**Kick-off memo: shelf-lifting delivery robot with screen column**

Our warehouse customers push loaded shelf carts of spare parts by hand all day. They need an indoor self-driving robot that goes under a cart, lifts it clear of the floor, carries it to the next station and sets it down. People send it on its way at a touchscreen on a column. We plan 300 a year.

The cart is fixed: 700 mm wide, 740 mm long, 640 mm clear between its legs. Two lengthwise bearers, 80 mm wide at 370 mm centres, have their undersides 340 mm above the floor.

Targets:

- Payload 300 kg, cart included. The cart's casters hang at least 20 mm clear, within 10 s.
- The cart stays up without power, and one person can then set it down and push the robot away.
- As the lift closes on the robot's body, it presses a hand with at most 150 N.
- At least 1 m/s loaded on the level; short ramps of 5%; door sills of 5 mm, also starting from rest against one.
- If power fails, it stops loaded within 1 m on the level and holds on the ramp. Floors are smooth, and sometimes damp.
- At least 40 mm free on each side between the cart's legs. No more than 850 mm long, 1,400 mm high and 95 kg.
- It stops within 10 mm of its intended place under the cart, and touches nothing but the bearers.
- It sees obstacles all round, also with a cart aboard.
- 12 hours on one charge at a mean draw of 90 W, then recharged within 6 hours at our 48 V docks.
- Screen at least 9 inches across the diagonal, its centre 1,000 to 1,300 mm above the floor, with an emergency stop beside it. A push or pull of 100 N at the screen, fore or aft, must not lift a wheel of the empty robot.

# The design

**What the cart leaves me**

With 640 mm between the legs I make the body 500 wide, which leaves 70 a side. The robot backs in, so the column stays outside the cart. The deck rests with its top at 310 mm and rises 60: 30 mm to reach the bearers, 30 mm to lift. I aim for 85 kg, so 385 kg rolls loaded. Goods are stacked unevenly, so I size each lifting point for half the payload, about 1,500 N.

**Sixty millimetres of lift around a battery**

A scissor is the obvious choice. Folded to 40 mm with 400 mm arms, it stands at only 10 degrees when it has risen 30 mm and meets the cart. Payload and deck weigh 311.5 kg, or 3,056 N, so it needs 3,056 / tan 10° = 17 kN of horizontal push, and it lies across the middle, where I want the battery and the boards. Four upright Tr20x4 screws, 300 x 425 apart, leave the middle free. Four motors would have to be kept in step electronically, and the deck would rack if one stopped. I use one motor and one 15 mm toothed belt.

At 35% efficiency, greased, the screws need 3,056 x 0.004 / (2π x 0.35) = 5.6 N m together; dry, at 22%, 8.8 N m. A 200 W, 3,000 rpm motor gives 0.64 N m, and behind a 25:1 gearbox 0.64 x 25 x 0.85 = 13.6 N m. It turns the screws at 120 rpm, so the deck rises at 8 mm/s. Below 50% efficiency a screw locks itself, so the lift has no brake.

Each screw stands in a double-row bearing, which also takes the belt's tilting pull. The bearing sits in a turned aluminium housing on the chassis, so the payload's weight bypasses the upper frame. A bronze nut climbs the screw, and a hollow steel post only stands on it. The post slides over the screw, which saves height, and runs in a lined bush with about 0.25 mm of play, because a welded deck never holds its posts quite parallel. As the nuts can't pull, the deck comes down by its own 11.5 kg.

**Keeping weight on the drive wheels**

Two 140 mm hub motors, 394 apart, steer by their speed difference. Each has a spring-applied 20 N m brake; together they give 40 / 0.07 = 571 N. At a friction of 0.5 that needs 1,140 N on the tyres. Springs strong enough for that would lift the empty robot, which weighs only 834 N. So the load itself must press the wheels down: an aluminium rocker on each side joins a drive wheel to a rear caster, on a pivot 95 mm behind the axle.

The cart sits centred 10 mm behind the axle. Going forward, the pivots take (10 + 316) / (95 + 316) = 79% of it and the drive wheels 157 / 252 of that, 49%. In reverse the casters swing round and the share falls to 42%. The rear casters then carry about 152 kg as a pair; each is rated at 250 kg. The rocker is 29.8 wide and 20.5 high at the caster end, and bends to under 30 MPa there with the load shared evenly between left and right. It swings 4 degrees each way, 6.6 mm at the wheel, between rubber buffers. A rubber spring over each rear caster resists a pull that would pitch the robot backward.

On the 5% ramp the robot needs 189 N for the slope and 57 N for 1.5% rolling drag, which is 8.6 N m a wheel. The motors are rated at 8.5 and peak at 25.5.

**A frame with a slot round it**

A scanner on the column would look straight into the cart. Low down, little but the cart's legs and the robot's own posts and pillars is in the way. I leave a slot from 235 to 264 mm all round, with one lidar behind the nose and a second at the rear left, which sees into the first one's shadows. Apart from the deck, everything above the slot stands on four 25 mm pillars.

Below it is a 5 mm S355 plate with a 4 mm bent channel welded under it. The channel holds the battery low and carries the inner ends of the rocker pins; its walls run on past the front and rear screws. Above the slot an 8 mm carrier plate holds the posts' guides and the column.

The column is one 6063 extrusion, 200 x 44 with 2.5 mm walls. A sheet column would need added brackets for screws, lights and cables; the profile has all of these in its section. The screen leans back 25 degrees, with its centre at 1,147 mm.

**Making 300 a year**

Plates and brackets are laser-cut and bent, and holes that must line up are reamed or drilled after welding. Rockers are milled; screws, nuts, posts and housings are turned. The two large covers are ABS, thermoformed in hollow tools, so they have 1.5 degrees of draft, rounded edges and holes cut afterwards. The head's shell and bezel and the camera's pod need bosses inside, which forming can't give, so they are injection-moulded. The tail's contact block and panel are printed in nylon. Motors, casters, bearings, battery, sensors and screen are bought.

**Current, leads and the stop**

A 48 V, 24 Ah lithium iron phosphate battery holds 1,152 Wh. The stop button has two channels: one brakes the wheels at once, the other opens the contactor a second later, so that the motors can brake to rest. Wheel leads leave through the hollow axles. Head leads come down the column, lie in an open trough in its foot and drop through notches in the hatch, so none of their plugs is threaded through a hole in the base.

**Assembly and service**

The welded frame gets pillars, lift drive, running gear and sensors, then the skirt. Carrier, guides, upper cover, column and head are built on the bench, with the deck's posts as a gauge for the guides, and set on the pillars as one unit. Boards and battery go in from above, and the deck last. Eight screws open the way to the boards and twelve to the battery. A new belt takes eighteen and two slackened idlers, because the top unit has to come off; I accept that to keep the covers in one piece.

**Against the brief**

- Payload: met for the lift's torque; 13.6 N m available against 8.8 needed with dry screws. Strength isn't shown: the chassis plate carries the screws 33 mm outside the channel's walls, and has to be worked out for 1,500 N at each.
- Caster clearance and time: met; 25 mm where the upper switch trips, 30 at the hard stop, 7.5 s for the full stroke.
- Without power: met by design. The screws hold, an 8 mm key through the slot winds the deck down, and levers free the wheel brakes. Pushing effort is to be tested.
- Closing force: met for a flat hand, at 11.5 x 9.81 = 113 N, as the cart stands on the floor once the gap is down to 31 mm. Missed for a fist or a wrist: anything thicker is pressed by the cart's weight too. A pressure-sensitive edge under the deck's rim must reverse the lift before 150 N; it needs room above the cover.
- Speed: met, 1.2 m/s at 164 rpm; the level drag of 57 N takes 2.0 of the 8.5 N m rated.
- Ramp: met for short ramps, slightly above continuous torque.
- Sills: from rest, to be tested nose first and missed tail first. With the pivots midway between drive wheels and rear casters, the casters would carry about 150 kg going forward, and a 5 mm edge asks 0.58 of that, 850 N, against a peak pull of 729 N. So the drive wheels sit 60 mm nearer the pivots: the casters' share of the 300 kg there is 95 / 252, or 113 kg, and asks 640 N. The drive wheels' own climb takes 24 of their 25.5 N m and a friction of 0.40, which damp floor may not give, so a start from rest is to be tested, and an approach at an angle, one wheel after the other, worked out. Tail first the casters carry 152 kg and ask 860 N, so the controller takes a loaded robot over sills nose first only. Whether the customers' routes allow that is still to be asked; if not, the rear casters need larger wheels. Crossing with a run-up is to be tested.
- Power-failure stop: met on dry floor. 571 N slows 385 kg at 1.48 m/s², so it stops from 1.2 m/s in 0.6 m, including 0.1 s of delay. In reverse this needs a friction of 0.36, so on damp floor the tyres can slide; to be tested. Stopping within 1 m takes 0.20; if the floor gives less, the speed must come down. On the ramp the brakes hold three times over, at a friction of 0.12.
- Size and mass: size met; 70 mm a side, about 765 long over head and charging bars, about 1,245 high. The 85 kg is an aim: the parts, with the larger battery, have to be added up against 95.
- Position: missed above 1,050 mm. The cart's edge clears the column by 11 mm, just over the 10 allowed. From the column's top at 1,048 mm the head leans toward the cart and takes up that gap; above 1,090 mm it reaches over the edge, by up to about 40 mm. So shelves and goods must stay back from 1,050 mm up. The head must move 60 mm forward, which makes the robot about 825 long; how the column carries it there, clear of the camera's view, has to be worked out. Stopping accuracy is to be tested.
- View all round: missed above and below the scanners' level. I estimate 2.4% of the ground within 1 m unseen at scanner height, but beside and behind, nothing that lies wholly below or above the slot is seen, and there is no bumper. Depth cameras on both sides and the tail must cover these zones; their views with a cart aboard have to be worked out.
- Running time: met when new, 1,152 / 90 = 12.8 h; an aged battery will fall short. It takes 30 Ah: 1,440 x 0.8 / 90 = 12.8 h at 80% of capacity, with more weight, a larger bay and 5 A of charging; where the bay can grow, between the boards and the belt's idlers, has to be worked out.
- Charging: 24 Ah in 6 h is 4 A, and the charging line is fused at 10. Whether the docks give that is open: a full battery needs more than 48 V, and the robot has no step-up converter, so their voltage and current have to be asked. The taper at the end is to be tested.
- Screen and stop: met, 10.1 inches, with the button on top of the head.
- Push at the screen: to be tested; I estimate 123 N backward before the nose starts to rise, and more forward.

**Next steps**

The model below has none of these four changes yet.

1. Deck edge and cameras: no release without them, as people could be hurt.
2. Head and battery: they alter frame and moulds, so release waits for them too.

design.py (build123d, millimetres) builds the pieces and their assembly, and ends with product, the parts list, where each made piece names the folder of its shop programs. Its other words: bodies: what moves as one, the first standing still; joins: how the copies of a body hold; joints: a tree, each at 0 in the pose drawn; stops: copies that meet at the end of a range; couples: gears, screws, belts and cables; rolls: how it runs on the floor; cables: drawn only; order: each copy with the way it comes from, and how far; show: about six seconds of the product at work; along: threaded on before the wire is fixed; beside: lies by the product; bends: pressed aside as the other moves; carries: the load of its use; yearly: how many are made in a year; spec: the ratings, loads, sizes and flows of such a product; drives: what moves each axis; tools: tool points with their payload. Part 1 of 4:

FILE: design.py
"""Shelf-lifting delivery robot, 740 x 500 x 1240, 300 kg payload. The nose points to -y, the robot's left is +x."""

import functools
import math

from build123d import *


YEARLY = 300
SIDES = (1, -1)  # left, right
CLEAR = {3: 3.4, 4: 4.5, 5: 5.5, 6: 6.6, 8: 9, 10: 11}  # ISO 273 clearance holes
EDGE_BREAK = 0.4  # on cut edges that a hand meets: the deck's rim, and, undrawn, the keel's and the column's ends
INSIDE_R, ROOT_R = 1.5, 0.8  # in mouldings: where walls meet, and at the roots of bosses and ribs


def both(*points):
    """The points on the left, then their mirror images on the right."""
    return [(side * x, y) for side in SIDES for x, y in points]


def grid(wide, long, x=0, y=0):
    return [(x + i * wide / 2, y + j * long / 2) for i in SIDES for j in SIDES]


def ring(circle, x=0, y=0):
    """Four holes on a bolt circle."""
    return grid(circle / math.sqrt(2), circle / math.sqrt(2), x, y)


def tan(degrees):
    return math.tan(math.radians(degrees))


# ---- Base covers. A plan is width, length, corner radius, radius of the sides, radius of the ends, y of its middle.
SKIRT_PLAN = (500, 740, 88, 4000, 1800, 0)
SURROUND_PLAN = (464, 706, 88, 3500, 1500, -3)
COVER_WALL = 3
DRAFT = 1.5  # the walls lean in for the forming tool
SKIRT_Z, SHOULDER_Z, SKIRT_TOP = 72, 200, 235
SHOULDER_INSET, RIM_INSET, SHOULDER_R, RIM_R = 30, 36, 14, 5
SURROUND_Z, SURROUND_TOP, SURROUND_R = 264, 304, 5
WELL_W, WELL_L, WELL_Y, WELL_Z, WELL_DRAFT = 80, 40, 312, 294, 20  # sinks the surround's rear screws under the deck
LINER_Z, LINER_T, LINER_INSET = 230, 2, RIM_INSET + 1  # it lifts out through the skirt's rim
LINER_SCREWS = [(0, -325), (0, 325), *both((201, -110), (201, 110))]
SURROUND_SCREWS = both((121, -331), (189, 82))
WELL_SCREWS = both((20, WELL_Y))
SERVICE_WAYS = [(224, -230, 230), (350, -125, 140)]  # width, front, back: over the boards, battery and idlers; over the units beside them
HATCH_SCREWS, HATCH_LAP, HATCH_SLIDE, LIDAR_HOLE = [(-70, -224), (0, 224), *both((169, 38))], 3.5, 40, 60
LOOM_X, LOOM_Y, LOOM_NOTCH = 98, -224, (24, 12)  # the column's leads drop through open notches in the hatch's front corners
BLOCK_Y, BLOCK_W, BLOCK_D, BLOCK_H, BLOCK_SCREW, BLOCK_FLOOR = 190, 40, 22, 22, 14, 2.5  # blocks glued into the skirt
EYE_X, EYE_Z, EYE_D = 13, 182, 16
BAR_L, BAR_W, BAR_T, BAR_PITCH, BAR_SCREWS, CONTACT_Z = 68, 10, 3, 36, 48, 113
CONTACT_PROUD, RECEIVER_D = 2, 8
CONTACT_SCREWS = both((34, 0))  # through the block and the skirt into the tail bracket
TERMINAL_L, TERMINAL_T, TERMINAL_NUT = 16, 0.8, 2.4  # a ring terminal between two nuts behind each bar
PANEL_X, PANEL_Z, PANEL_W, PANEL_H, PANEL_PROUD = -101, 128, 84, 60, 2
SWITCH_AT, SWITCH_D, SOCKET_AT, SOCKET_D = (-24, 14), 19, (-24, -15), 16
ISOLATOR_AT, ISOLATOR_WINDOW = (20, -6), (32, 15)
ISOLATOR_HOLE = 36  # in the skirt, behind the panel's window
ANTENNA_X, ANTENNA_Z, ANTENNA_D = -118, 218, 6

# ---- Frame
CHASSIS_Z, CHASSIS_T, CHASSIS_L, CHASSIS_INSET = 155, 5, 666, 10
CHASSIS_TOP = CHASSIS_Z + CHASSIS_T
KEEL_Z, KEEL_T, KEEL_W, KEEL_L, KEEL_BEND_R = 46, 4, 234, 390, 8
KEEL_WINDOW_W, KEEL_WINDOW_H, KEEL_WINDOW_IN = 30, 56, 22
KEEL_DRAINS, KEEL_DRAIN_D = both((93, -70), (93, 150)), 6  # in the battery's bay; they also hold the keel on the mill
HORN_Z = (72, 107)  # the keel's walls run on under the jacks, in front to the stools: their lower edge at the root and the tip
BAY_W, BAY_L, BAY_Y = 216, 260, 41
LUG_X, LUG_T, LUG_W = 154, 8, 44
PILLARS, PILLAR_D, PILLAR_TAP = both((157, -266), (62, 306)), 25, 20
SPIGOT_D, SPIGOT_L, SPIGOT_HOLE, PILLAR_WASHER_T = 12, 4, 12.3, 4  # the pillars' ends locate the carrier over the chassis
CARRIER_Z, CARRIER_T, CARRIER_INSET, CARRIER_AHEAD = 268, 8, RIM_INSET + 1.5, 9  # it lies forward, under the column's foot
CARRIER_TOP = CARRIER_Z + CARRIER_T
PILLAR_H = CARRIER_Z - CHASSIS_TOP
PILLAR_ACCESS_D, STOOL_ACCESS_D = 26, 14  # ways to the pillars' screws, through the surround and the stools
TAIL_HOLES, TAIL_HOLE_D = both((95, 191)), 24  # the tail's leads come up inside the belt's loop
TAIL_BRACKET_W, TAIL_BRACKET_T, TAIL_BRACKET_FRONT, TAIL_BRACKET_LOW = 94, 5, 312, 78  # takes the dock's push into the chassis
TAIL_WINDOW_W, TAIL_WINDOW_FRONT, TAIL_WINDOW_LOW = 58, 347, 88  # the bars' studs slide down in it with the skirt
TAIL_SCREWS, TAIL_SLOT = both((34, 322)), 3

# ---- Wheels and suspension
TRACK, WHEEL_D, WHEEL_W, HUB_D = 394, 140, 48, 116
AXLE_Y, AXLE_Z, AXLE_D, AXLE_FLATS, AXLE_BORE = 60, WHEEL_D / 2, 16, 12, 7.5  # the hub motor's axle, nearer the pivot than the caster is
BRAKE_D, BRAKE_W, BRAKE_SUNK, BRAKE_LEVER = 104, 28, 5.5, 88  # the hub motor's twin-disc brake, sunk into its inner side
CASTER_X, CASTER_Y, CASTER_H, CASTER_D, TRAIL, CASTER_HOLES, CASTER_PLATE = 157, 284, 95, 75, 28, 44, 4
CASTERS = both((CASTER_X, -CASTER_Y)) + both((CASTER_X, CASTER_Y))
STOOL_W, STOOL_L, STOOL_T, STOOL_BEND_R = 90, 64, 6, 8
STOOL_ACCESS = (0, PILLARS[0][1] + CASTER_Y)
PIVOT_Y, PIVOT_Z, PIVOT_D, PIVOT_PILOT, ROCK = 155, 105, 16, 12, 4
PIN_L, PIN_THREAD, PIN_PILOT_L, PIN_PLAY = 47, 19, 3.5, 0.04
BUSH_D, BUSH_L, BUSH_FLANGE = 22, 16, 3  # ISO 2795 flanged bush
ROCKER_X, ROCKER_W, ROCKER_TOP, ROCKER_NOSE, ROCKER_ENDS = 135, 29.8, 125.5, 122, (-30, 298)
SHIM_T = 1  # DIN 988, chosen to leave the rocker 0.2 of end float
ROCKER_LOW = AXLE_Z - AXLE_FLATS / 2 + 0.3  # the clamp meets the axle 0.3 before the rocker
PAD_T, PAD_SCREWS_Y = 10, (CASTER_Y, CASTER_Y - 45)
ROCKER_OUTLINE = [(ROCKER_ENDS[0], ROCKER_LOW), (PIVOT_Y + 5, ROCKER_LOW), (PIVOT_Y + 45, CASTER_H + PAD_T), (ROCKER_ENDS[1], CASTER_H + PAD_T),
                  (ROCKER_ENDS[1], ROCKER_TOP), (50, ROCKER_TOP), (25, ROCKER_NOSE), (ROCKER_ENDS[0], ROCKER_NOSE)]  # y, z
CLAMP_L, CLAMP_T, CLAMP_SCREWS, CLAMP_TAP = 56, 12, (14, 34), 15
BUFFERS, BUFFER_D, BUFFER_H = both((ROCKER_X, 0), (ROCKER_X, 258)), 20, 22  # over a rocker's nose and its caster
PITCH_SPRINGS, PITCH_SPRING_D, PITCH_SPRING_H = both((172, CASTER_Y)), 25, CHASSIS_Z - CASTER_H - PAD_T  # they stand on the casters' pads

# ---- Lift
JACKS = both((150, -205)) + both((150, 220))
STROKE = 60
LEAD_D, LEAD, LEAD_ROOT, LEAD_TIP, NUT_BORE, NUT_ROOT = 20, 4, 15.5, 1.45, 16, 20.5  # Tr20x4, ISO 2904
JOURNAL, BEARING_D, BEARING_W, INNER_RING_D = 15, 35, 15.9, 20.4  # bearing 3202: its two rows take the load and the belt's tilting moment
BEARING_SEAT = BEARING_D - 0.02  # N7
LEDGE_T, LEDGE_BORE = 2.5, 30  # under the bearing's outer ring
CIRCLIP_T, CIRCLIP_GROOVE_D, CIRCLIP_GROOVE_W = 1.5, 37, 1.6  # DIN 472
HOUSING_D, HOUSING_H, FLANGE_D, FLANGE_T, FLANGE_CIRCLE = 44, 21, 66, 6, 55
PULLEY_Z, SPACER_D, SPACER_BORE = 177, 20, 15.1
SPACER_L = PULLEY_Z - CHASSIS_Z - BEARING_W
PULLEY_W, PULLEY_TEETH, PULLEY_D, BELT_W, BELT_T = 22, 40, 62.5, 15, 1.7  # HTD 5M
KEY_W, KEY_L, KEY_DEPTH = 5, 18, 3  # DIN 6885
SCREW_Z = PULLEY_Z + PULLEY_W  # the lead screw's shoulder
SCREW_L, SCREW_TAIL, SCREW_JOURNAL, SCREW_COLLAR, SCREW_RELIEF = 95, 55, 43, 3, 10
SCREW_CHAMFER = (LEAD_D - JOURNAL) / 2  # both ends of the thread run out below its root, so that no feather edge is left
NUT_Z, NUT_L, NUT_D, NUT_FLANGE_D, NUT_LIP, NUT_CHAMFER = SCREW_Z + 5, 26, 25, 32, 4, 2.5
NUT_EAR_W, NUT_EARS, NUT_EAR_R = 8, 42, 3  # two ears run in the guide's slots; the nut floats 1 each way
COLLAR_D, STOP_COLLAR_D, COLLAR_T, COLLAR_SLOT = 24, 25, 4, 2.8
TONGUE_W, TONGUE_H = 11, 3  # two flats on a lead screw's end key its stop collar
SCREW_TOP, COLLAR_SLOT_W = SCREW_Z + SCREW_L + TONGUE_H, TONGUE_W + 0.2
LOCK_NUT_D, LOCK_NUT_H = 21, 7.6  # GUK M12x1, clamps bearing, spacer and pulley on a lead screw
DECK_Z, DECK_T, MAT_T, DECK_FRONT, DECK_R = 305, 4, 1, -306, 32
CLUSTER, CLUSTER_HOLE, ACCESS_D = (27, 38), 14, 20
POST_D, POST_BORE, POST_PLAY, POST_FLANGE_D, POST_FLANGE_T = 32, 27, 0.25, 58, 10  # the play takes up the posts' lean on the welded deck
POST_L = DECK_Z - NUT_Z - NUT_LIP
POST_RING_BORE, POST_RING_T, POST_RING_DEPTH = 22, 3, DECK_Z - (SCREW_TOP - COLLAR_SLOT - STROKE)  # a ring in the post meets the stop collar
GUIDE_BORE, GUIDE_BUSH_L = 36, 25  # ISO 3547 wrapped bush
GUIDE_TUBE_BORE, GUIDE_TUBE_L = NUT_FLANGE_D + 2, 75
GUIDE_SLOT_W, GUIDE_SLOT_END = NUT_EAR_W + 2, -7.5
GUIDE_FLANGE_D, GUIDE_FLANGE_T, GUIDE_CIRCLE, GUIDE_FLOAT = 68, 8, 58, 1  # a guide floats on the carrier until its post has aligned it
GUIDE_H = DECK_Z - POST_FLANGE_T - CARRIER_TOP
MOTOR_AT, MOTOR_PILOT, MOTOR_CIRCLE = (0, 275), 40, 52
MOTOR_PLATE_T, MOTOR_PLATE_HOLES, MOTOR_WAY = 5, both((54, -21), (54, 4)), 72  # the motor comes out downward with its pulley on
MOTOR_PLATE_HALF = [(64, -33), (64, 13), (30, 33)]
MOTOR_Z = CHASSIS_Z - MOTOR_PLATE_T
GUARD_Y, GUARD_W, GUARD_H, GUARD_FOOT, GUARD_HOLES = -229, 224, 43, 20, both((85, 13))  # stands between the belt and the boards' leads
SHAFT_END, SHAFT_FLAT = 8, 1  # the motor's shaft above its pulley
LOWERING_H, LOWERING_KEY, LOWERING_KEY_DEPTH, LOWERING_SCREW_Z = 32, 8, 10, 4.5  # a hexagon socket on that shaft
IDLERS, IDLER_D = both((52, 215)), 32
RIB_X, RIB_Y, RIB_L, RIB_H, RIB_T = 96, 24, 500, 16, 4
FLAG_X, FLAG_Y, FLAG_TRACK, FLAG_T = RIB_X + RIB_T / 2, 60, 20, 8  # two tracks side by side, one for each limit switch
LIMIT_D, LIMIT_L, LIMIT_NUT_T, LIMIT_Z = 8, 30, 4, 214  # IEC 60947-5-2, M8x1
LIMIT_AHEAD = 5  # a track's end passes its switch's axis so far before the hard stop, and has left the whole face 1 before it
LIMIT_GAP, LIMIT_SLOT = 1, 6  # the nuts set a switch's gap, and its height in the slot
FLAG_Z = LIMIT_Z - STROKE - LIMIT_D / 2
LIMIT_BRACKET_X, LIMIT_BRACKET_W, LIMIT_BRACKET_T, LIMIT_FOOT_HOLES = 117, 44, 3, both((12, 17))
LIMIT_FOOT_SCREWS = [(LIMIT_BRACKET_X + y, FLAG_Y - x) for x, y in LIMIT_FOOT_HOLES]

# ---- Electrics
BATTERY_W, BATTERY_L, BATTERY_H = 180, 258, 140
BATTERY_SOCKETS_X, BATTERY_SOCKET = {"on-off": -30, "CAN": 5, "power": 45}, 14
HANDLE_W, HANDLE_L, HANDLE_T, HANDLE_PIN = 120, 45, 6, 3
BATTERY_TOP = KEEL_Z + KEEL_T + BATTERY_H
STRAPS_Y, STRAP_W, STRAP_T, STRAP_BEND_R, STRAP_SCREW_X = (-35, 105), 40, 3, 6, 126
FOAM_T, STRAP_PAD = 6, 4  # the pad under a strap: free, squeezed
COMPUTER_Z = BATTERY_TOP + STRAP_PAD + STRAP_T
COMPUTER_W, COMPUTER_L, COMPUTER_Y, COMPUTER_SCREW_X = 150, 118, sum(STRAPS_Y) / 2, 55
BOARD_Z, BOARD_T = CHASSIS_TOP + 8, 1.6
POWER_AT, POWER_SIZE = (46, -163), (130, 126)
CONTROL_AT, CONTROL_SIZE = (-68, -160), (84, 100)
BOARD_EDGE, BOARD_R = 5, 3  # screw centres from the edges, corners
POWER_PLUGS = {"battery": (-10.4, 52), "contactor": (46, 44), "left wheel": (58, 20), "right wheel": (58, 6), "lift": (58, -8), "dock": (-50, 44), "charger": (-50, 29),
               "computer": (-55, 1), "front lidar": (-55, -9), "rear lidar": (-55, -19), "head": (-55, -38), "controller": (26, -53), "stop button": (44, -53),
               "coil": (-3, -55), "left brake": (58, -21), "right brake": (58, -36), "signals": (10, -55), "charge sense": (-55, 12)}
CONTROL_PLUGS = {"power": (36, -24), "limit switches": (36, -6), "dock receiver": (36, 10), "nose sensor": (36, 26),
                 "right light": (-20, -43), "left light": (-9, -43), "signals": (10, -44), "charge sense": (-36, -14), "battery": (-36, 28),
                 "computer": (-20, 43), "left wheel": (-7, 43), "right wheel": (8, 43), "lift": (23, 43)}
LIDAR_Y, LIDAR_Z, LIDAR_SCREWS, LIDAR_FOOT_X, BRACKET_T = -280, 196, 44, 54, 2
LIDARS = [(0, LIDAR_Y), (140, 290)]  # each sees where the posts and pillars shade the other
ISOLATOR_X, ISOLATOR_Y, ISOLATOR_Z = PANEL_X - ISOLATOR_AT[0], 356, PANEL_Z + ISOLATOR_AT[1]  # its bracket's face, behind the tail panel
ISOLATOR_SIZE, ISOLATOR_ROCKER, ISOLATOR_SCREWS, ISOLATOR_STUDS = (51, 19, 32), (30, 13), both((21, 0)), [(-14, -3), (14, 3)]
ISOLATOR_BRACKET_W, ISOLATOR_FOOT, ISOLATOR_FOOT_HOLES = 56, 42, both((18, 33))
ISOLATOR_FOOT_SCREWS = [(ISOLATOR_X + x, ISOLATOR_Y - y) for x, y in ISOLATOR_FOOT_HOLES]
NOSE_Y, NOSE_FOOT_SCREWS, NOSE_SCREW_X = -344, both((20, -324)), 22
CONTACTOR_AT, DRIVER_AT, SPEAKER_AT, RESISTORS_AT = (158, -88), (-161, -45), (160, -13), both((162, 85))
COMPUTER_SOCKETS = {"CAN": (-68, 211), "screen": (-55, 213), "camera": (-42, 208), "power": (-5, 208), "lidar": (12, 214)}  # x, z
COMPUTER_REAR_SOCKETS = {"antenna": (-60, 212), "lidar": (60, 214)}
DRIVER_SOCKETS = {"power": (-80, 198), "CAN": (-65, 212), "encoder": (-35, 205), "motor": (-15, 205)}  # y, z
CONTACTOR_EARS, DRIVER_EARS, SPEAKER_EARS, RESISTOR_EARS = 50, 108, 72, 62
LANE_X, LANE_Z, LANE_PITCH, LANE_CLIPS_Y = 186, 223, 3, (-90, -20, 85)  # the looms run under the liner, clear of the hatch
LANE_ENDS_X, LANE_ENDS_Y = 150, (-139, 172)  # ties where they turn in
SENSOR_CLIPS, DRIVE_CLIP = [(-48, -244), *both((88, 244))], (-126, 152)  # ties where the sensors' leads cross the belt, and for the lift's and the isolator's leads
COLUMN_CLIP_X, COLUMN_CLIP_Y = 50, -246.5  # on the carrier, behind the column's foot
KEEL_CLIP_Y, KEEL_CLIP_Z, TAIL_CLIP_Y, TAIL_CLIP_Z = 20, 142, 238, 128  # inside the keel, for the wheels' leads and the tail's

# ---- Column and head
COLUMN_W, COLUMN_BACK, COLUMN_FRONT, COLUMN_R, COLUMN_WALL = 200, -311, -355, 13, 2.5
COLUMN_Z, COLUMN_TOP = SURROUND_TOP + 0.3, 1048  # a seam above the surround
COLUMN_H = COLUMN_TOP - COLUMN_Z
LIGHT_Y, LIGHT_W, LIGHT_DEPTH, LIGHT_PROUD, LED_PITCH = -326, 22, 7, 3, 33.3
LIGHT_LIP, LIGHT_BARB = 3, 0.5
PORTS, PORT_D, PORT_TAP = both((60, -336), (85, -325)), 6.8, 22
FOOT_PORTS = PORTS + both((60, -319))  # two more clamp the column's back to its foot
BACK_HOLES, BACK_HOLE_D = [at for x, z in both((60, 870)) for at in grid(22, 22, x, z)], 4.2  # x, z: for the brackets of an accessory
FOOT_W, FOOT_FRONT, FOOT_BACK, FOOT_R = 190, -345, -258, 12
FOOT_Y, FOOT_L, FOOT_H = (FOOT_FRONT + FOOT_BACK) / 2, FOOT_BACK - FOOT_FRONT, COLUMN_Z - CARRIER_TOP
FOOT_SCREWS, FOOT_GRIP, PORT_GRIP = both((82, -298), (40, -298), (62, -267)), 20.5, 19.3
DUCT_W, DUCT_H, DUCT_FRONT, DUCT_R = 44, 20, -336, 7  # an open trough in the foot leads the column's cables rearward
HEAD_W, HEAD_H, HEAD_D, HEAD_R, HEAD_LEAN, HEAD_WALL = 274, 184, 50, 22, 25, 2.5
SCREEN = Plane(Location((0, -351, 1147), (90 - HEAD_LEAN, 0, 0)))
BEZEL_D, BEZEL_RIM, GLASS_T = 6, 3.5, 2
ACTIVE_W, ACTIVE_H = 217, 136  # 10.1 inch, 16:10
WEDGE_TOP, WEDGE_LEAN, WEDGE_W = 1197, 14, 252
MOULD_DRAFT, SCREW_WELL, MOUTH_INSET = 1, 6.5, COLUMN_WALL + 0.5
HEAD_SCREWS, HEAD_BOSS = grid(246, 150), 22
MAST_W, MAST_L, MAST_T, MAST_Y, MAST_BAR = 90, 122, 5, -341.5, (160, 30)  # the plate that carries the head
MAST = Plane(Location((0, MAST_Y, COLUMN_TOP + MAST_T), (90 - HEAD_LEAN, 0, 0)))
MAST_CABLE = 22
MAST_SCREWS = both((35, 22)) + both((25, 112), (70, 112))
STOP_X, STOP_DEPTH, STOP_HOLE = 78, 31, 16  # IEC 60947-5-1 hole of 16
USB_AT, USB_SIZE = (42, 13), (12, 4.5)
SCREEN_BOARD_SCREWS, SCREEN_BOARD_DEPTH = grid(110, 70), 12
POD_FACE = Plane(Location((0, -384, 1017), (78, 0, 0)))
POD_ROOT, POD_ROOT_Z, POD_SIZE, WINDOW_SIZE, WINDOW_T = (128, 84), 1002, (98, 52), (88, 42), 1.5
POD_SCREWS, POD_CABLE_Z, POD_CABLE_D = both((39, 1016)), 986, 14  # x, z
POD_RIB_W, POD_RIB_T = 8, 5.5  # ribs inside the column for the screws of the pod and the camera
POD_ROOT_Y, POD_BACK, POD_SEAT = -348, -354.4, -357
POD_VIEW = (64, 33)  # the opening behind the window
CAMERA_TILT, CAMERA_UP, CAMERA_SIZE, CAMERA_SCREW_X = 30, 16, (45, 16, 11), 27  # it sees the floor from 0.6 m ahead
CAMERA_BRACKET_W, CAMERA_FOOT, CAMERA_LEG, CAMERA_FOOT_SCREWS = 64, 18, 22, both((16, -11))
CAMERA_SEAT = Location((0, COLUMN_FRONT, 1016), (90, 0, 0))  # the bracket's bend on the column
ON_BRACKET = Pos(0, 0, BRACKET_T / 2) * Rot(CAMERA_TILT, 0, 0) * Pos(0, CAMERA_UP, BRACKET_T / 2)
CAMERA = Plane(CAMERA_SEAT * ON_BRACKET)

# ---- Shelf cart, the robot's load
CART_Y, CART_W, CART_L, CART_TOP, CART_LEG, CART_UNDER = 815, 700, 740, 380, 30, 340
CART_CASTER_H, CART_WHEEL_D, CART_TRAIL = 72, 50, 20
CART_LEGS = grid(CART_W - CART_LEG, CART_L - CART_LEG)
UPRIGHT_W, UPRIGHT_T, UPRIGHT_H, UPRIGHT_X, UPRIGHT_Y = 280, 40, 770, 325, -12
TRAY_L, TRAY_LIP, TRAYS_Z = 620, (470, 38), (732, 1056)
TRAY_SCREWS = [(UPRIGHT_Y + y, z + 48) for y in (-110, 0, 110) for z in TRAYS_Z]  # y, z
CARTON, CARTON_AT = (346, 425, 318), (23, -30)
CART_RUN, CART_GAP = 745, CART_UNDER - DECK_Z - DECK_T - MAT_T


# ================================================================ shared shapes

def outline(plan, inset=0):
    """The bowed plan of the base: eight tangent arcs."""
    wide, long, corner, side_r, end_r, middle = plan
    side_c, end_c = Vector(wide / 2 - side_r, 0), Vector(0, long / 2 - end_r)
    apart, way = (end_c - side_c).length, (end_c - side_c).normalized()
    along = ((side_r - corner) ** 2 - (end_r - corner) ** 2 + apart ** 2) / (2 * apart)
    centre = side_c + way * along + Vector(-way.Y, way.X) * math.sqrt((side_r - corner) ** 2 - along ** 2)
    start, mid, end = (centre + v.normalized() * (corner - inset) for v in (centre - side_c, Vector(1, 1), centre - end_c))

    def at(point, i, j):
        return point.X * i, point.Y * j + middle

    with BuildSketch() as sketch:
        with BuildLine():
            for i in SIDES:
                ThreePointArc(at(start, i, 1), (i * (wide / 2 - inset), middle), at(start, i, -1))
                ThreePointArc(at(end, 1, i), (0, middle + i * (long / 2 - inset)), at(end, -1, i))
                for j in SIDES:
                    ThreePointArc(at(start, i, j), at(mid, i, j), at(end, i, j))
        make_face()
    return sketch.sketch


def holes(points, d):
    """Round holes in the sketch at hand."""
    with Locations(*points):
        Circle(d / 2, mode=Mode.SUBTRACT)


def rounds(places, d, low, high, mode=Mode.ADD):
    """A round boss from low to high along each place's z, on the part at hand."""
    with Locations(*places), Locations((0, 0, (low + high) / 2)):
        Cylinder(d / 2, high - low, mode=mode)


def bores(places, d, low, high):
    rounds(places, d, low, high, Mode.SUBTRACT)


def drafted(places, d, tip, root, mode=Mode.ADD):
    """A moulded boss or well of diameter d at its tip, wider toward its root, on the part at hand."""
    radii = d / 2, d / 2 + abs(root - tip) * tan(MOULD_DRAFT)
    with Locations(*places), Locations((0, 0, (tip + root) / 2)):
        Cone(*radii[::1 if root > tip else -1], abs(root - tip), mode=mode)


def block(x, y, z, mode=Mode.ADD):
    """A box between the limits x, y and z, on the part at hand."""
    with Locations((sum(x) / 2, sum(y) / 2, sum(z) / 2)):
        Box(x[1] - x[0], y[1] - y[0], z[1] - z[0], mode=mode)


def span(size, middle=0):
    return middle - size / 2, middle + size / 2


def half_section(*points):
    """The half section (radius, z) of a turned piece."""
    with BuildSketch(Plane.XZ) as sketch:
        with BuildLine():
            Polyline(*points, close=True)
        make_face()
    return sketch.sketch


def strip(points, thick, plane, bend_r=None):
    """The section of bent sheet along a middle line. The inside radius is bend_r, or one thickness."""
    with BuildSketch(plane) as sketch:
        with BuildLine():
            FilletPolyline(*points, radius=(bend_r or thick) + thick / 2)
        trace(line_width=thick)
    return sketch.sketch


def hat(inside, high, over, thick, bend_r=None):
    """The section of a bracket with two feet on z = 0."""
    half = [(over / 2, thick / 2), (inside / 2 + thick / 2, thick / 2), (inside / 2 + thick / 2, high - thick / 2)]
    return strip(half + [(-x, z) for x, z in half[::-1]], thick, Plane.XZ, bend_r)


ORIGIN = [(0, 0)]


def make_sleeve(bore, outside, long):
    with BuildPart() as part:
        rounds(ORIGIN, outside, 0, long)
        bores(ORIGIN, bore, 0, long)
    return part.part


# ================================================================ base covers

WALL_INSET = (SHOULDER_Z - SKIRT_Z) * tan(DRAFT)
SHOULDER_LEAN = math.degrees(math.atan2(SHOULDER_INSET - WALL_INSET, SKIRT_TOP - SHOULDER_Z))


def on_tail(x, z):
    """A place on the skirt's tail, with its z out of the wall and its y up."""
    lean = DRAFT if z < SHOULDER_Z else SHOULDER_LEAN
    radius = SKIRT_PLAN[4] - WALL_INSET - (z - SHOULDER_Z) * tan(lean)
    turn = 180 - math.degrees(math.asin(x / radius))
    return Pos(0, SKIRT_PLAN[1] / 2 - SKIRT_PLAN[4], z) * Rot(0, 0, turn) * Pos(0, -radius, 0) * Rot(90 - lean, 0, 0)


def on_flank(side, y):
    """A place inside the skirt's side, on the chassis plate, with its x toward the wall."""
    radius = SKIRT_PLAN[3] - COVER_WALL - (CHASSIS_TOP - SKIRT_Z) * tan(DRAFT)
    turn = math.degrees(math.asin(side * y / radius))
    return Rot(0, 0, 90 - 90 * side) * Pos(SKIRT_PLAN[0] / 2 - SKIRT_PLAN[3], 0, CHASSIS_TOP) * Rot(0, 0, turn) * Pos(radius, 0, 0)


CONTACTS, PANEL, ANTENNA = on_tail(0, CONTACT_Z), on_tail(PANEL_X, PANEL_Z), on_tail(ANTENNA_X, ANTENNA_Z)
SKIRT_BLOCKS = [on_flank(side, y) for side in SIDES for y in (-BLOCK_Y, BLOCK_Y)]
SKIRT_SCREWS = [tuple((place * Pos(-BLOCK_SCREW, 0, 0)).position)[:2] for place in SKIRT_BLOCKS]
SKIRT_HOLES = [*[(Rot(0, 0, 180) * on_tail(side * EYE_X, EYE_Z), EYE_D) for side in SIDES],
               *[(CONTACTS * Pos(*at), 4) for at in grid(BAR_SCREWS, BAR_PITCH) + CONTACT_SCREWS], (CONTACTS, RECEIVER_D + 1),
               (PANEL * Pos(*ISOLATOR_AT), ISOLATOR_HOLE),
               (PANEL * Pos(*SWITCH_AT), SWITCH_D + 0.5), (PANEL * Pos(*SOCKET_AT), SOCKET_D + 0.5), (ANTENNA, ANTENNA_D + 0.5)]


def swept(plan, points, radii):
    """The solid within a side line (inset, z) that runs round a plan; radii round the line's corners from the second point on."""
    core, low, high = points[-1][0] + 15, points[0][1], points[-1][1]
    with BuildSketch(Plane.XZ.offset(-plan[5])) as section:
        Polygon(*[(plan[0] / 2 - inset, z) for inset, z in (*points, (core, high), (core, low))], align=None)
        for (inset, z), radius in zip(points[1:], radii):
            fillet(section.vertices().sort_by_distance((plan[0] / 2 - inset, z, 0))[0], radius)
    with BuildPart() as part:
        extrude(Pos(0, 0, low) * outline(plan, core), high - low, dir=(0, 0, 1))
        for arc in outline(plan).edges():
            out, angle = arc @ 0.5 - arc.arc_center, math.degrees(arc.length / arc.radius)
            start = Pos(arc.arc_center) * Rot(0, 0, math.degrees(math.atan2(out.Y, out.X)) - angle / 2) * Pos(arc.radius - plan[0] / 2, -plan[5])
            revolve(start * section.sketch, Axis(arc.arc_center, (0, 0, 1)), angle)
    return part.part


@functools.cache
def skirt_body(wall=0, below=0):
    """The skirt's outside, or with a wall the room within it."""
    crease, top = SHOULDER_Z - wall * tan((SHOULDER_LEAN + DRAFT) / 2), SKIRT_TOP - wall
    inset = wall + (crease - SKIRT_Z) * tan(DRAFT)
    line = [(wall - below * tan(DRAFT), SKIRT_Z - below), (inset, crease), (inset + (top - crease) * tan(SHOULDER_LEAN), top)]
    return swept(SKIRT_PLAN, line, (SHOULDER_R - wall, RIM_R - wall))


def make_skirt():
    with BuildPart() as part:
        add(skirt_body())
        add(skirt_body(COVER_WALL, 1), mode=Mode.SUBTRACT)
        extrude(Pos(0, 0, SKIRT_TOP) * outline(SKIRT_PLAN, RIM_INSET), 2 * COVER_WALL, both=True, mode=Mode.SUBTRACT)
        for place, d in SKIRT_HOLES:
            bores([place], d, -2 * COVER_WALL, 1)
    return part.part


@functools.cache
def surround_body(wall=0, below=0):
    """The surround's outside, or with a wall the room within it."""
    top, floor = SURROUND_TOP - wall, WELL_Z - wall
    grown = wall * tan((90 - WELL_DRAFT) / 2)
    line = [(wall + (z - SURROUND_Z) * tan(DRAFT), z) for z in (SURROUND_Z - below, top)]
    with BuildPart() as seat:  # flush under the column
        extrude(Pos(0, 0, top) * column_outline(wall), SURROUND_R, dir=(0, 0, -1))
        if wall:
            chamfer(seat.edges().group_by(Axis.Z)[-1], 0.5)
    with BuildPart() as part:
        add(swept(SURROUND_PLAN, line, [SURROUND_R - wall]))
        with BuildSketch(Plane((0, WELL_Y, top), (1, 0, 0), (0, 0, -1))):
            RectangleRounded(WELL_W + 2 * grown, WELL_L + 2 * grown, 18 + grown)
        extrude(amount=top - floor, taper=WELL_DRAFT, mode=Mode.SUBTRACT)
        fillet(part.faces().sort_by(Axis.Z)[-1].inner_wires()[0].edges(), SURROUND_R - wall)
        fillet(part.edges().filter_by_position(Axis.Z, floor - 0.1, floor + 0.1), 3 + wall)
        add(seat.part)
    return part.part


def service_opening(grown, tail=0):
    """The way down to the battery, the boards and the power units, once the deck is off."""
    with BuildSketch() as sketch:
        for wide, front, back in SERVICE_WAYS:
            with Locations((0, (front + back + tail) / 2)):
                Rectangle(wide + 2 * grown, back - front + tail + 2 * grown)
        fillet(sketch.vertices(), 6)
    return sketch.sketch


def surround_openings():
    (x, front), (_, back), r = JACKS[0], JACKS[2], POST_FLANGE_D / 2 + 2
    with BuildSketch() as sketch:
        with Locations((0, (front + back) / 2)):
            RectangleRounded(2 * (x + r), back - front + 2 * r, r)
        with Locations((0, RIB_Y)):
            RectangleRounded(SERVICE_WAYS[0][0] + 12, RIB_L + 8, 12)
        with Locations((0, FOOT_Y)):
            RectangleRounded(FOOT_W + 8, FOOT_L + 2, FOOT_R + 4)
        with Locations((0, FOOT_BACK)):
            RectangleRounded(SERVICE_WAYS[0][0] + 12, 70, 12)  # the column's leads are laid in from above
        with Locations(*PILLARS):
            Circle(PILLAR_ACCESS_D / 2)
    return sketch.sketch


def make_surround():
    with BuildPart() as part:
        add(surround_body())
        add(surround_body(COVER_WALL, 1), mode=Mode.SUBTRACT)
        extrude(Pos(0, 0, SURROUND_TOP) * surround_openings(), 2 * COVER_WALL, both=True, mode=Mode.SUBTRACT)
        bores(SURROUND_SCREWS + WELL_SCREWS, 5.5, SURROUND_Z, SURROUND_TOP)
    return part.part


def make_slot_liner():
    with BuildPart() as part:
        with BuildSketch():
            add(outline(SKIRT_PLAN, LINER_INSET))
            add(service_opening(0), mode=Mode.SUBTRACT)
            with Locations((0, LIDAR_Y + LIDAR_HOLE)):
                SlotCenterToCenter(2 * LIDAR_HOLE, LIDAR_HOLE, rotation=90, mode=Mode.SUBTRACT)  # the lidar slides out rearward
            with Locations(*HATCH_SCREWS):
                RectangleRounded(24, 24, 5)
            holes(JACKS, HOUSING_D + 4)
            holes([MOTOR_AT], COLLAR_D + 3)
            holes(PILLARS, PILLAR_D + 3)
            holes(LIDARS[1:], LIDAR_HOLE)
            holes(LINER_SCREWS + HATCH_SCREWS, 5.5)
        extrude(amount=LINER_T)
    return part.part


def make_service_hatch():
    with BuildPart() as part:
        with BuildSketch():
            add(service_opening(HATCH_LAP))
            with Locations((0, SERVICE_WAYS[0][1])):
                RectangleRounded(LIDAR_HOLE + 2 * HATCH_LAP, 2 * HATCH_SLIDE - 4, 2)
            holes([(0, LIDAR_Y)], LIDAR_HOLE)
            with Locations((FLAG_X + FLAG_T / 2, FLAG_Y)):
                RectangleRounded(FLAG_T + 7, 2 * FLAG_TRACK + 7, 3, mode=Mode.SUBTRACT)
            with Locations(*both((LOOM_X + LOOM_NOTCH[0] / 2, LOOM_Y - LOOM_NOTCH[1] / 2))):
                RectangleRounded(2 * LOOM_NOTCH[0], 2 * LOOM_NOTCH[1], 4, mode=Mode.SUBTRACT)
            holes(HATCH_SCREWS, 5.5)
        extrude(amount=LINER_T)
    return part.part


def make_skirt_block():
    """A wall that is bonded to the skirt, a floor, two gussets and a boss."""
    with BuildPart() as room:
        with BuildSketch(Plane.XY.offset(BLOCK_FLOOR)), Locations((-BLOCK_D / 2 - 3, 0)):
            RectangleRounded(BLOCK_D, BLOCK_W - 6, INSIDE_R + 0.5)
        extrude(amount=BLOCK_H)
        draft(room.faces().filter_by(Plane.XY, reverse=True), Plane.XY.offset(BLOCK_FLOOR), -MOULD_DRAFT)
        fillet(room.edges().group_by(Axis.Z)[0], INSIDE_R)
    with BuildPart() as part:
        with BuildSketch(), Locations((-BLOCK_D / 2 - 0.05, 0)):
            Rectangle(BLOCK_D - 0.1, BLOCK_W)
        extrude(amount=BLOCK_H, taper=DRAFT)
        fillet(part.edges().filter_by_position(Axis.Z, 1, BLOCK_H - 1).group_by(Axis.X)[-1], INSIDE_R + BLOCK_FLOOR)
        add(room.part, mode=Mode.SUBTRACT)
        split(bisect_by=Plane((-6, 0, BLOCK_H), z_dir=(-1, 0, 1)), keep=Keep.BOTTOM)
        drafted([(-BLOCK_SCREW, 0)], 9.5, 4, 0)
        fillet(part.faces().filter_by(Plane.XY).sort_by(Axis.Z)[1].inner_wires()[0].edges(), ROOT_R)
        bores([(-BLOCK_SCREW, 0)], 5, 0, 4)
    return part.part


def tail_pad(place, wide, high, proud):
    """A pad with a flat face, whose back follows the skirt."""
    with BuildPart() as part:
        with BuildSketch(Plane.XY.offset(-2)):
            RectangleRounded(wide, high, 6)
        extrude(amount=proud + 2)
        chamfer(part.edges().group_by(Axis.Z)[-1], 0.8)
        add(place.inverse() * skirt_body(), mode=Mode.SUBTRACT)
    return part.part


def make_contact_block():
    with BuildPart() as part:
        add(tail_pad(CONTACTS, BAR_L + 10, BAR_PITCH + BAR_W + 10, CONTACT_PROUD + 1))
        with BuildSketch(Plane.XY.offset(CONTACT_PROUD)), GridLocations(0, BAR_PITCH, 1, 2):
            RectangleRounded(BAR_L + 0.8, BAR_W + 0.8, 2)
        extrude(amount=2, mode=Mode.SUBTRACT)
        bores(grid(BAR_SCREWS, BAR_PITCH), 3.6, -2, 4)
        bores(ORIGIN, RECEIVER_D + 0.2, -2, 4)
        with Locations((0, 0, CONTACT_PROUD + 1)), Locations(*CONTACT_SCREWS):
            CounterSinkHole(1.8, 3.36, counter_sink_angle=90)  # ISO 10642 M3
    return part.part


def make_charging_bar():
    with BuildPart() as part:
        with BuildSketch():
            RectangleRounded(BAR_L, BAR_W, 2)
        extrude(amount=BAR_T)
        with Locations((0, 0, BAR_T)), GridLocations(BAR_SCREWS, 0, 2, 1):
            CounterSinkHole(CLEAR[3] / 2, 3.36, counter_sink_angle=90)  # ISO 10642 M3
    return part.part


def make_tail_panel():
    with BuildPart() as part:
        add(tail_pad(PANEL, PANEL_W, PANEL_H, PANEL_PROUD))
        bores([SWITCH_AT], SWITCH_D + 0.4, -2, 4)
        bores([SOCKET_AT], SOCKET_D + 0.4, -2, 4)
        with BuildSketch(), Locations(ISOLATOR_AT):
            RectangleRounded(*ISOLATOR_WINDOW, 2)
        extrude(amount=4, both=True, mode=Mode.SUBTRACT)
    return part.part


# ================================================================ deck

DECK_SCREWS = [at for jack in JACKS for at in grid(*CLUSTER, *jack)]


def deck_outline(inset):
    with BuildSketch() as sketch:
        add(outline(SURROUND_PLAN, 1 + inset))
        with Locations((0, DECK_FRONT + inset)):
            Rectangle(SKIRT_PLAN[0], 100, align=(Align.CENTER, Align.MAX), mode=Mode.SUBTRACT)
        fillet(sketch.vertices().group_by(Axis.Y)[0], DECK_R - inset)
        holes(JACKS, CLUSTER_HOLE)
        holes([at for at in SURROUND_SCREWS if at[1] > DECK_FRONT], ACCESS_D)
    return sketch.sketch


def make_deck_plate():
    with BuildPart() as part:
        extrude(deck_outline(0), DECK_T, dir=(0, 0, 1))
        chamfer([edge for face in part.faces().filter_by(Plane.XY) for edge in face.outer_wire().edges()], EDGE_BREAK)
        with Locations((0, 0, DECK_T)), Locations(*DECK_SCREWS):
            CounterSinkHole(3, 5.6, counter_sink_angle=90)  # ISO 10642 M5
    return part.part


def make_deck_mat():
    with BuildPart() as part:
        extrude(deck_outline(0.5), MAT_T, dir=(0, 0, 1))
        bores(DECK_SCREWS, 12, 0, MAT_T)
    return part.part


def make_deck_rib():
    with BuildPart() as part:
        with BuildSketch():
            Polygon((RIB_L / 2, 0), (-RIB_L / 2, 0), (-RIB_L / 2, -5), (20 - RIB_L / 2, -RIB_H), (RIB_L / 2 - 20, -RIB_H), (RIB_L / 2, -5), align=None)
        extrude(amount=RIB_T)
    return part.part


def make_switch_flag():
    """Between the limits both switches see metal. The front track sinks under its switch at the bottom, the rear one rises over its own at the top."""
    shoulder, heel, top = LIMIT_Z - LIMIT_AHEAD - FLAG_Z, LIMIT_Z - STROKE + LIMIT_AHEAD - FLAG_Z, DECK_Z - FLAG_Z
    with BuildPart() as part:
        with BuildSketch() as sketch:
            Polygon((-FLAG_TRACK, 0), (0, 0), (0, heel), (FLAG_TRACK, heel), (FLAG_TRACK, top), (0, top), (0, shoulder), (-FLAG_TRACK, shoulder), align=None)
            fillet(sketch.vertices().filter_by_position(Axis.Y, 0, shoulder), 2)
        extrude(amount=FLAG_T)
    return part.part


# ================================================================ column and head

def column_outline(inset=0):
    """A flat back, two short sides, and a front that is bowed like the surround's."""
    x, back, front = COLUMN_W / 2 - inset, COLUMN_BACK - inset, COLUMN_FRONT + inset
    edge = front + x ** 2 / (2 * SURROUND_PLAN[4])
    with BuildSketch() as sketch:
        with BuildLine():
            Polyline((x, edge), (x, back), (-x, back), (-x, edge))
            ThreePointArc((-x, edge), (0, front), (x, edge))
        make_face()
        fillet(sketch.vertices().group_by(Axis.Y)[0], COLUMN_R - inset)
        fillet(sketch.vertices().group_by(Axis.Y)[-1], 3.5 - inset)
    return sketch.sketch


def column_section():
    """Three chambers, six screw ports and a lipped groove for the lights in each side."""
    floor = COLUMN_W / 2 - LIGHT_DEPTH
    with BuildSketch() as rooms:
        add(column_outline(COLUMN_WALL))
        with Locations((0, LIGHT_Y)):
            Rectangle(2 * (floor - COLUMN_WALL), 60, mode=Mode.INTERSECT)
        with Locations(*both(PORTS[0])):
            Rectangle(COLUMN_WALL, 60, mode=Mode.SUBTRACT)
        with Locations(*[(x, COLUMN_FRONT + x ** 2 / (2 * SURROUND_PLAN[4])) for x, _ in POD_SCREWS + CAMERA_FOOT_SCREWS]):
            Rectangle(POD_RIB_W, 2 * POD_RIB_T, mode=Mode.SUBTRACT)
        holes(FOOT_PORTS, PORT_D + 7)
        fillet(rooms.vertices(), 1)
    with BuildSketch() as sketch:
        add(column_outline())
        add(rooms.sketch, mode=Mode.SUBTRACT)
        holes(FOOT_PORTS, PORT_D)
        with Locations(*[Location((side * floor, LIGHT_Y), -90 * side) for side in SIDES]):
            Rectangle(LIGHT_W, LIGHT_DEPTH, align=(Align.CENTER, Align.MIN), mode=Mode.SUBTRACT)
            Rectangle(LIGHT_W + 2, LIGHT_DEPTH - LIGHT_LIP, align=(Align.CENTER, Align.MIN), mode=Mode.SUBTRACT)
    return sketch.sketch

def make_column():
    with BuildPart() as part:
        extrude(column_section(), COLUMN_H)
        bores(FOOT_PORTS, 8, 0, PORT_TAP)
        bores(PORTS, 8, COLUMN_H - PORT_TAP, COLUMN_H)
        with Locations(Location((0, COLUMN_FRONT, -COLUMN_Z), (90, 0, 0))):
            bores(POD_SCREWS, 3, -POD_RIB_T - 2, 1)
            bores([(0, POD_CABLE_Z)], POD_CABLE_D, -6, 1)
        with Locations(Pos(0, 0, -COLUMN_Z) * CAMERA_SEAT):
            bores(CAMERA_FOOT_SCREWS, 3, -POD_RIB_T - 2, 1)
        with Locations(Location((0, COLUMN_BACK, -COLUMN_Z), (90, 0, 0))):
            bores(BACK_HOLES, BACK_HOLE_D, 0, COLUMN_WALL)
    return part.part


def diffuser_section():
    """x runs outward from the groove's floor."""
    barb, mouth, inner, catch = LIGHT_W / 2 + LIGHT_BARB, LIGHT_W / 2 - 0.1, LIGHT_W / 2 - 1.3, LIGHT_DEPTH - LIGHT_LIP - 0.1
    with BuildSketch() as sketch:
        with BuildLine():
            for side in SIDES:
                leg = (LIGHT_DEPTH, mouth), (catch, mouth), (catch, barb), (catch - 1.5, barb), (0, mouth - 0.2), (0, inner), (LIGHT_DEPTH - 0.7, inner)
                Polyline(*[(x, side * y) for x, y in leg])
            ThreePointArc((LIGHT_DEPTH, mouth), (LIGHT_DEPTH + LIGHT_PROUD, 0), (LIGHT_DEPTH, -mouth))
            ThreePointArc((LIGHT_DEPTH - 0.7, inner), (LIGHT_DEPTH + LIGHT_PROUD - 1.2, 0), (LIGHT_DEPTH - 0.7, -inner))
        make_face()
    return sketch.sketch


DIFFUSER_L = COLUMN_H - 0.5


def make_diffuser():
    with BuildPart() as part:
        extrude(diffuser_section(), DIFFUSER_L, dir=(0, 0, 1))
    return part.part


def make_led_strip():
    count = int(COLUMN_H // LED_PITCH)
    with BuildPart() as part:
        block((0, 1), span(12), (0, count * LED_PITCH))
        with Locations(*[(2, 0, (k + 0.5) * LED_PITCH) for k in range(count)]):
            Box(2, 5, 5)
    return part.part


def make_column_foot():
    with BuildPart() as part:
        with BuildSketch(), Locations((0, FOOT_Y)):
            RectangleRounded(FOOT_W, FOOT_L, FOOT_R)
        extrude(amount=FOOT_H)
        with BuildSketch(Plane.XY.offset(FOOT_H)), Locations((0, DUCT_FRONT)):
            RectangleRounded(DUCT_W, FOOT_L, DUCT_R, align=(Align.CENTER, Align.MIN))
        extrude(amount=-DUCT_H, mode=Mode.SUBTRACT)
        bores(FOOT_PORTS, CLEAR[8], 0, FOOT_H)
        bores(FOOT_PORTS, 14, 0, FOOT_H - PORT_GRIP)
        bores(FOOT_SCREWS, CLEAR[6], 0, FOOT_H)
        bores(FOOT_SCREWS, 11, FOOT_GRIP, FOOT_H)
    return part.part


def pod_body(wall=0):
    with BuildPart() as part:
        with BuildSketch(Plane.XZ.offset(-POD_ROOT_Y)), Locations((0, POD_ROOT_Z)):
            RectangleRounded(POD_ROOT[0] - 2.2 * wall, POD_ROOT[1] - 2.2 * wall, 9 - wall)
        with BuildSketch(POD_FACE):
            RectangleRounded(POD_SIZE[0] - 2.2 * wall, POD_SIZE[1] - 2.2 * wall, 9 - wall)
        loft(ruled=True)
        if wall:
            split(bisect_by=POD_FACE.offset(-WINDOW_T - wall), keep=Keep.BOTTOM)
        fillet(part.faces().sort_by(Axis.Y)[0].edges(), INSIDE_R if wall else 2)
    return part.part


def make_camera_pod():
    with BuildPart() as bosses:
        with Locations(Plane.XZ):
            drafted(POD_SCREWS, 10, -POD_ROOT_Y, -POD_FACE.origin.Y)
        split(bisect_by=POD_FACE.offset(-WINDOW_T - 1), keep=Keep.BOTTOM)
    with BuildPart() as part:
        add(pod_body())
        add(pod_body(HEAD_WALL), mode=Mode.SUBTRACT)
        add(bosses.part)
        floor = part.faces().filter_by(POD_FACE).sort_by(Axis.Y)[-1]
        fillet([edge for root in floor.inner_wires() for edge in root.edges()], ROOT_R)
        extrude(column_outline(), COLUMN_TOP, dir=(0, 0, 1), mode=Mode.SUBTRACT)
        split(bisect_by=Plane.XZ.offset(-POD_BACK), keep=Keep.TOP)
        with BuildSketch(POD_FACE.offset(-WINDOW_T)):
            RectangleRounded(WINDOW_SIZE[0] + 0.4, WINDOW_SIZE[1] + 0.4, 5.2)
        extrude(amount=WINDOW_T, taper=-15, mode=Mode.SUBTRACT)
        with BuildSketch(Plane.XZ.offset(12 - POD_SEAT)), Locations((0, POD_FACE.origin.Z)):
            RectangleRounded(*POD_VIEW, 4)
        extrude(amount=20, mode=Mode.SUBTRACT)
        with Locations(Plane.XZ.offset(-POD_SEAT)):
            drafted(POD_SCREWS, SCREW_WELL, 0, 32, Mode.SUBTRACT)
            bores(POD_SCREWS, CLEAR[3], -6, 0)
    return part.part


def make_camera_bracket():
    """A foot on the column's front at z = 0, and a leg that leans out so that the camera looks down."""
    bend = Vector(0, BRACKET_T / 2)
    line = [bend - Vector(CAMERA_FOOT, 0), bend, bend + Vector(CAMERA_LEG, 0).rotate(Axis.Z, CAMERA_TILT)]
    with BuildPart() as part:
        extrude(strip(line, BRACKET_T, Plane.YZ), CAMERA_BRACKET_W / 2, both=True)
        bores(CAMERA_FOOT_SCREWS, CLEAR[3], 0, BRACKET_T)
        with Locations(ON_BRACKET):
            bores(both((CAMERA_SCREW_X, 0)), 3, -BRACKET_T, 0)
    return part.part


def make_pod_window():
    with BuildPart() as part:
        with BuildSketch():
            RectangleRounded(*WINDOW_SIZE, 5)
        extrude(amount=WINDOW_T)
    return part.part


STOP_SEAT, USB_SEAT = (Rot(0, 0, turn) * Pos(0, half, -BEZEL_D) * Rot(-90 - MOULD_DRAFT, 0, 0) * Pos(along, deep - BEZEL_D, 0)
                       for turn, half, along, deep in ((0, HEAD_H / 2, STOP_X, STOP_DEPTH), (90, HEAD_W / 2, *USB_AT)))
STOP, USB = SCREEN.location * STOP_SEAT, SCREEN.location * USB_SEAT
TO_HEAD = SCREEN.location.inverse()


def head_body(wall=0):
    """The slab round the screen at z = 0, and the wedge behind it that stands on the column; with a wall, the room within."""
    with BuildPart() as wedge:
        for z, wide in ((COLUMN_TOP, COLUMN_W + 2 * LIGHT_PROUD), (WEDGE_TOP, WEDGE_W)):
            with BuildSketch(Plane.XY.offset(z)) as section:
                with Locations((0, COLUMN_BACK + (z - COLUMN_TOP) * tan(WEDGE_LEAN) - wall)):
                    Rectangle(wide - 2 * wall, 35 - wall, align=(Align.CENTER, Align.MAX))
                fillet(section.vertices().group_by(Axis.Y)[-1], 4 - wall)
        loft(ruled=True)
    with BuildPart() as part:
        with BuildSketch(Plane.XY.offset(-BEZEL_D)):
            RectangleRounded(HEAD_W - 2 * wall, HEAD_H - 2 * wall, HEAD_R - wall)
        extrude(amount=BEZEL_D + wall - HEAD_D)
        draft(part.faces().filter_by(Plane.XY, reverse=True), Plane.XY.offset(-BEZEL_D), -MOULD_DRAFT)
        fillet(part.faces().sort_by(Axis.Z)[0].edges(), 6 - wall)
        add(TO_HEAD * wedge.part)
        creases = part.edges().filter_by_position(Axis.Z, *span(0.02, wall - HEAD_D)).filter_by(GeomType.BSPLINE)
        fillet(creases, wall or INSIDE_R)
    return part.part


def make_head_shell():
    with BuildPart() as room:
        add(head_body(HEAD_WALL))
        drafted(HEAD_SCREWS, 11, -HEAD_BOSS, -HEAD_D - 10, Mode.SUBTRACT)
        fillet(room.edges(Select.NEW), ROOT_R)
        for side in SIDES:  # ribs that take a blow on the stop button
            for z, size in ((-14, (1, 8)), (-HEAD_D - 2, (1.7, 56))):
                with BuildSketch(Plane.XY.offset(z)), Locations((STOP_X + side * STOP_HOLE, HEAD_H / 2 - HEAD_WALL)):
                    Rectangle(*size)
            loft(ruled=True, mode=Mode.SUBTRACT)
            fillet(room.edges(Select.NEW), ROOT_R)
        with Locations(TO_HEAD * MAST.location):
            drafted(MAST_SCREWS, 9.5, 0, -30, Mode.SUBTRACT)
            fillet(room.edges(Select.NEW), ROOT_R)
            rounds(MAST_SCREWS, 5, -7, 0)
            drafted(MAST_SCREWS[:2], 4.2, -24.5, -6)
    with BuildPart() as part:
        add(head_body())
        add(room.part, mode=Mode.SUBTRACT)
        for inset, top in ((-1.8, COLUMN_TOP), (MOUTH_INSET, COLUMN_TOP + 4)):  # the column's seat, and its mouth
            extrude(TO_HEAD * Pos(0, 0, top) * column_outline(inset), 20, dir=Plane(TO_HEAD).z_dir * -1, mode=Mode.SUBTRACT)
        drafted(HEAD_SCREWS, SCREW_WELL, -HEAD_BOSS - 3, -HEAD_D - 10, Mode.SUBTRACT)
        bores(HEAD_SCREWS, CLEAR[3], -HEAD_D, 0)
        add(side_openings(1), mode=Mode.SUBTRACT)
    return part.part


def side_openings(out):
    """The holes for the stop button and the USB socket, carried on so far out of the shell."""
    with BuildPart() as part:
        rounds([STOP_SEAT], STOP_HOLE + 0.4, -HEAD_WALL - 1, out)
        with BuildSketch(Plane(USB_SEAT).offset(out)):
            SlotOverall(USB_SIZE[0] + 0.4, USB_SIZE[1] + 0.4)
        extrude(amount=-HEAD_WALL - 1 - out)
    return part.part


def make_head_bezel():
    lip, floor = HEAD_WALL + 0.3, -GLASS_T - HEAD_WALL
    with BuildPart() as part:
        with BuildSketch(Plane.XY.offset(-BEZEL_D)):
            RectangleRounded(HEAD_W, HEAD_H, HEAD_R)
        extrude(amount=BEZEL_D, taper=MOULD_DRAFT)
        fillet(part.edges().group_by(Axis.Z)[-1], 2)
        with BuildSketch(Plane.XY.offset(-BEZEL_D)):
            RectangleRounded(HEAD_W - 2 * lip, HEAD_H - 2 * lip, HEAD_R - lip)
        extrude(amount=-2.5)
        with BuildSketch(Plane.XY.offset(-BEZEL_D - 2.5)):
            RectangleRounded(HEAD_W - 2 * lip - 3, HEAD_H - 2 * lip - 3, HEAD_R - lip - 1.5)
        extrude(amount=BEZEL_D + 2.5 + floor, taper=MOULD_DRAFT, mode=Mode.SUBTRACT)
        with BuildSketch():
            RectangleRounded(HEAD_W - 2 * BEZEL_RIM, HEAD_H - 2 * BEZEL_RIM, HEAD_R - BEZEL_RIM)
        extrude(amount=-GLASS_T, mode=Mode.SUBTRACT)
        with BuildSketch():
            RectangleRounded(ACTIVE_W + 14, ACTIVE_H + 14, 2)
        extrude(amount=-BEZEL_D, mode=Mode.SUBTRACT)
        drafted(HEAD_SCREWS, 8, -HEAD_BOSS, floor)
        bores(HEAD_SCREWS, 4, -HEAD_BOSS, 6.5 - HEAD_BOSS)
        drafted(HEAD_SCREWS, 3.3, floor - 1, 6 - HEAD_BOSS, Mode.SUBTRACT)
    return part.part


def make_column_cap():
    """Screwed on the column's end; the cables pass its notch."""
    front, back, wide = MAST_Y - MAST_T, COLUMN_BACK - 4, COLUMN_W - 2 * LIGHT_DEPTH
    with BuildPart() as part:
        with BuildSketch() as sketch:
            half = [(20, LIGHT_Y - 8), (20, back), (wide / 2, back), (wide / 2, front + 10), (wide / 2 - 26, front)]
            Polygon(*[(-x, y) for x, y in half], *half[::-1], align=None)
            fillet(sketch.vertices(), 4)
            holes(PORTS, CLEAR[8])
        extrude(amount=MAST_T, dir=(0, 0, 1))
    return part.part


def make_head_mast():
    """A T that leans on the cap, and is welded along both faces."""
    neck = MAST_L - MAST_BAR[1]
    with BuildPart() as part:
        with BuildSketch() as sketch:
            half = [(MAST_W / 2, 0), (MAST_W / 2, neck), (MAST_BAR[0] / 2, neck), (MAST_BAR[0] / 2, MAST_L)]
            Polygon(*half, *[(-x, y) for x, y in half[::-1]], align=None)
            fillet(sketch.vertices().filter_by_position(Axis.Y, neck, MAST_L), 6)
            holes(MAST_SCREWS, 5)
            holes([(0, MAST_CABLE)], TAIL_HOLE_D)
        extrude(amount=MAST_T)
    return part.part


def make_touch_glass():
    rim = BEZEL_RIM + 0.4
    with BuildPart() as part:
        with BuildSketch():
            RectangleRounded(HEAD_W - 2 * rim, HEAD_H - 2 * rim, HEAD_R - rim)
            Rectangle(ACTIVE_W, ACTIVE_H, mode=Mode.SUBTRACT)
        extrude(amount=-GLASS_T)
    return part.part


def make_display():
    with BuildPart() as part:
        block(span(ACTIVE_W), span(ACTIVE_H), (-GLASS_T, 0))
        block(span(ACTIVE_W + 12), span(ACTIVE_H + 12), (-7, -GLASS_T))
        rounds(SCREEN_BOARD_SCREWS, 6, -SCREEN_BOARD_DEPTH, -7)
        bores(SCREEN_BOARD_SCREWS, 3, -SCREEN_BOARD_DEPTH, -6)
    return part.part


def make_screen_board():
    with BuildPart() as part:
        block(span(120), span(80), (-BOARD_T, 0))
        block(span(40), span(36, 5), (-8, -BOARD_T))  # processor under its heat spreader
        for x in (-36, -12, 12, 36):
            block(span(16, x), (-40, -32), (-8, -BOARD_T))  # sockets
        bores(SCREEN_BOARD_SCREWS, CLEAR[3], -BOARD_T, 0)
    return part.part


def make_usb_socket():
    with BuildPart() as part:
        with BuildSketch(Plane.XY.offset(-0.3)):
            SlotOverall(*USB_SIZE)
        extrude(amount=-HEAD_WALL)
        block(span(20), span(7), (-12, -HEAD_WALL))
        with BuildSketch():
            SlotOverall(8.4, 2.6)  # USB type C
        extrude(amount=-7, mode=Mode.SUBTRACT)
    return part.part


def make_stop_button():
    with BuildPart() as part:
        revolve(half_section((0, -32), (7.5, -32), (7.5, -12), (STOP_HOLE / 2, -12), (STOP_HOLE / 2, 0), (10, 0), (10, 5), (0, 5)), Axis.Z)
    return part.part


def make_stop_cap():
    with BuildPart() as part:
        revolve(half_section((0, 5), (9, 5), (9, 8), (14, 10), (17, 21), (12, 24), (0, 25)), Axis.Z)
        fillet(part.edges().filter_by(GeomType.CIRCLE).sort_by(SortBy.RADIUS)[-1], 2.5)
    return part.part


def make_depth_camera():
    wide, high, deep = CAMERA_SIZE
    with BuildPart() as part:
        block(span(wide), span(high), (0, deep))
        block(span(2 * CAMERA_SCREW_X + 8), span(9), (0, 2))
        bores(both((CAMERA_SCREW_X, 0)), CLEAR[3], 0, 2)
        bores([(-17, 0), (-4, 0), (17, 0)], 7, deep - 1, deep)
    return part.part
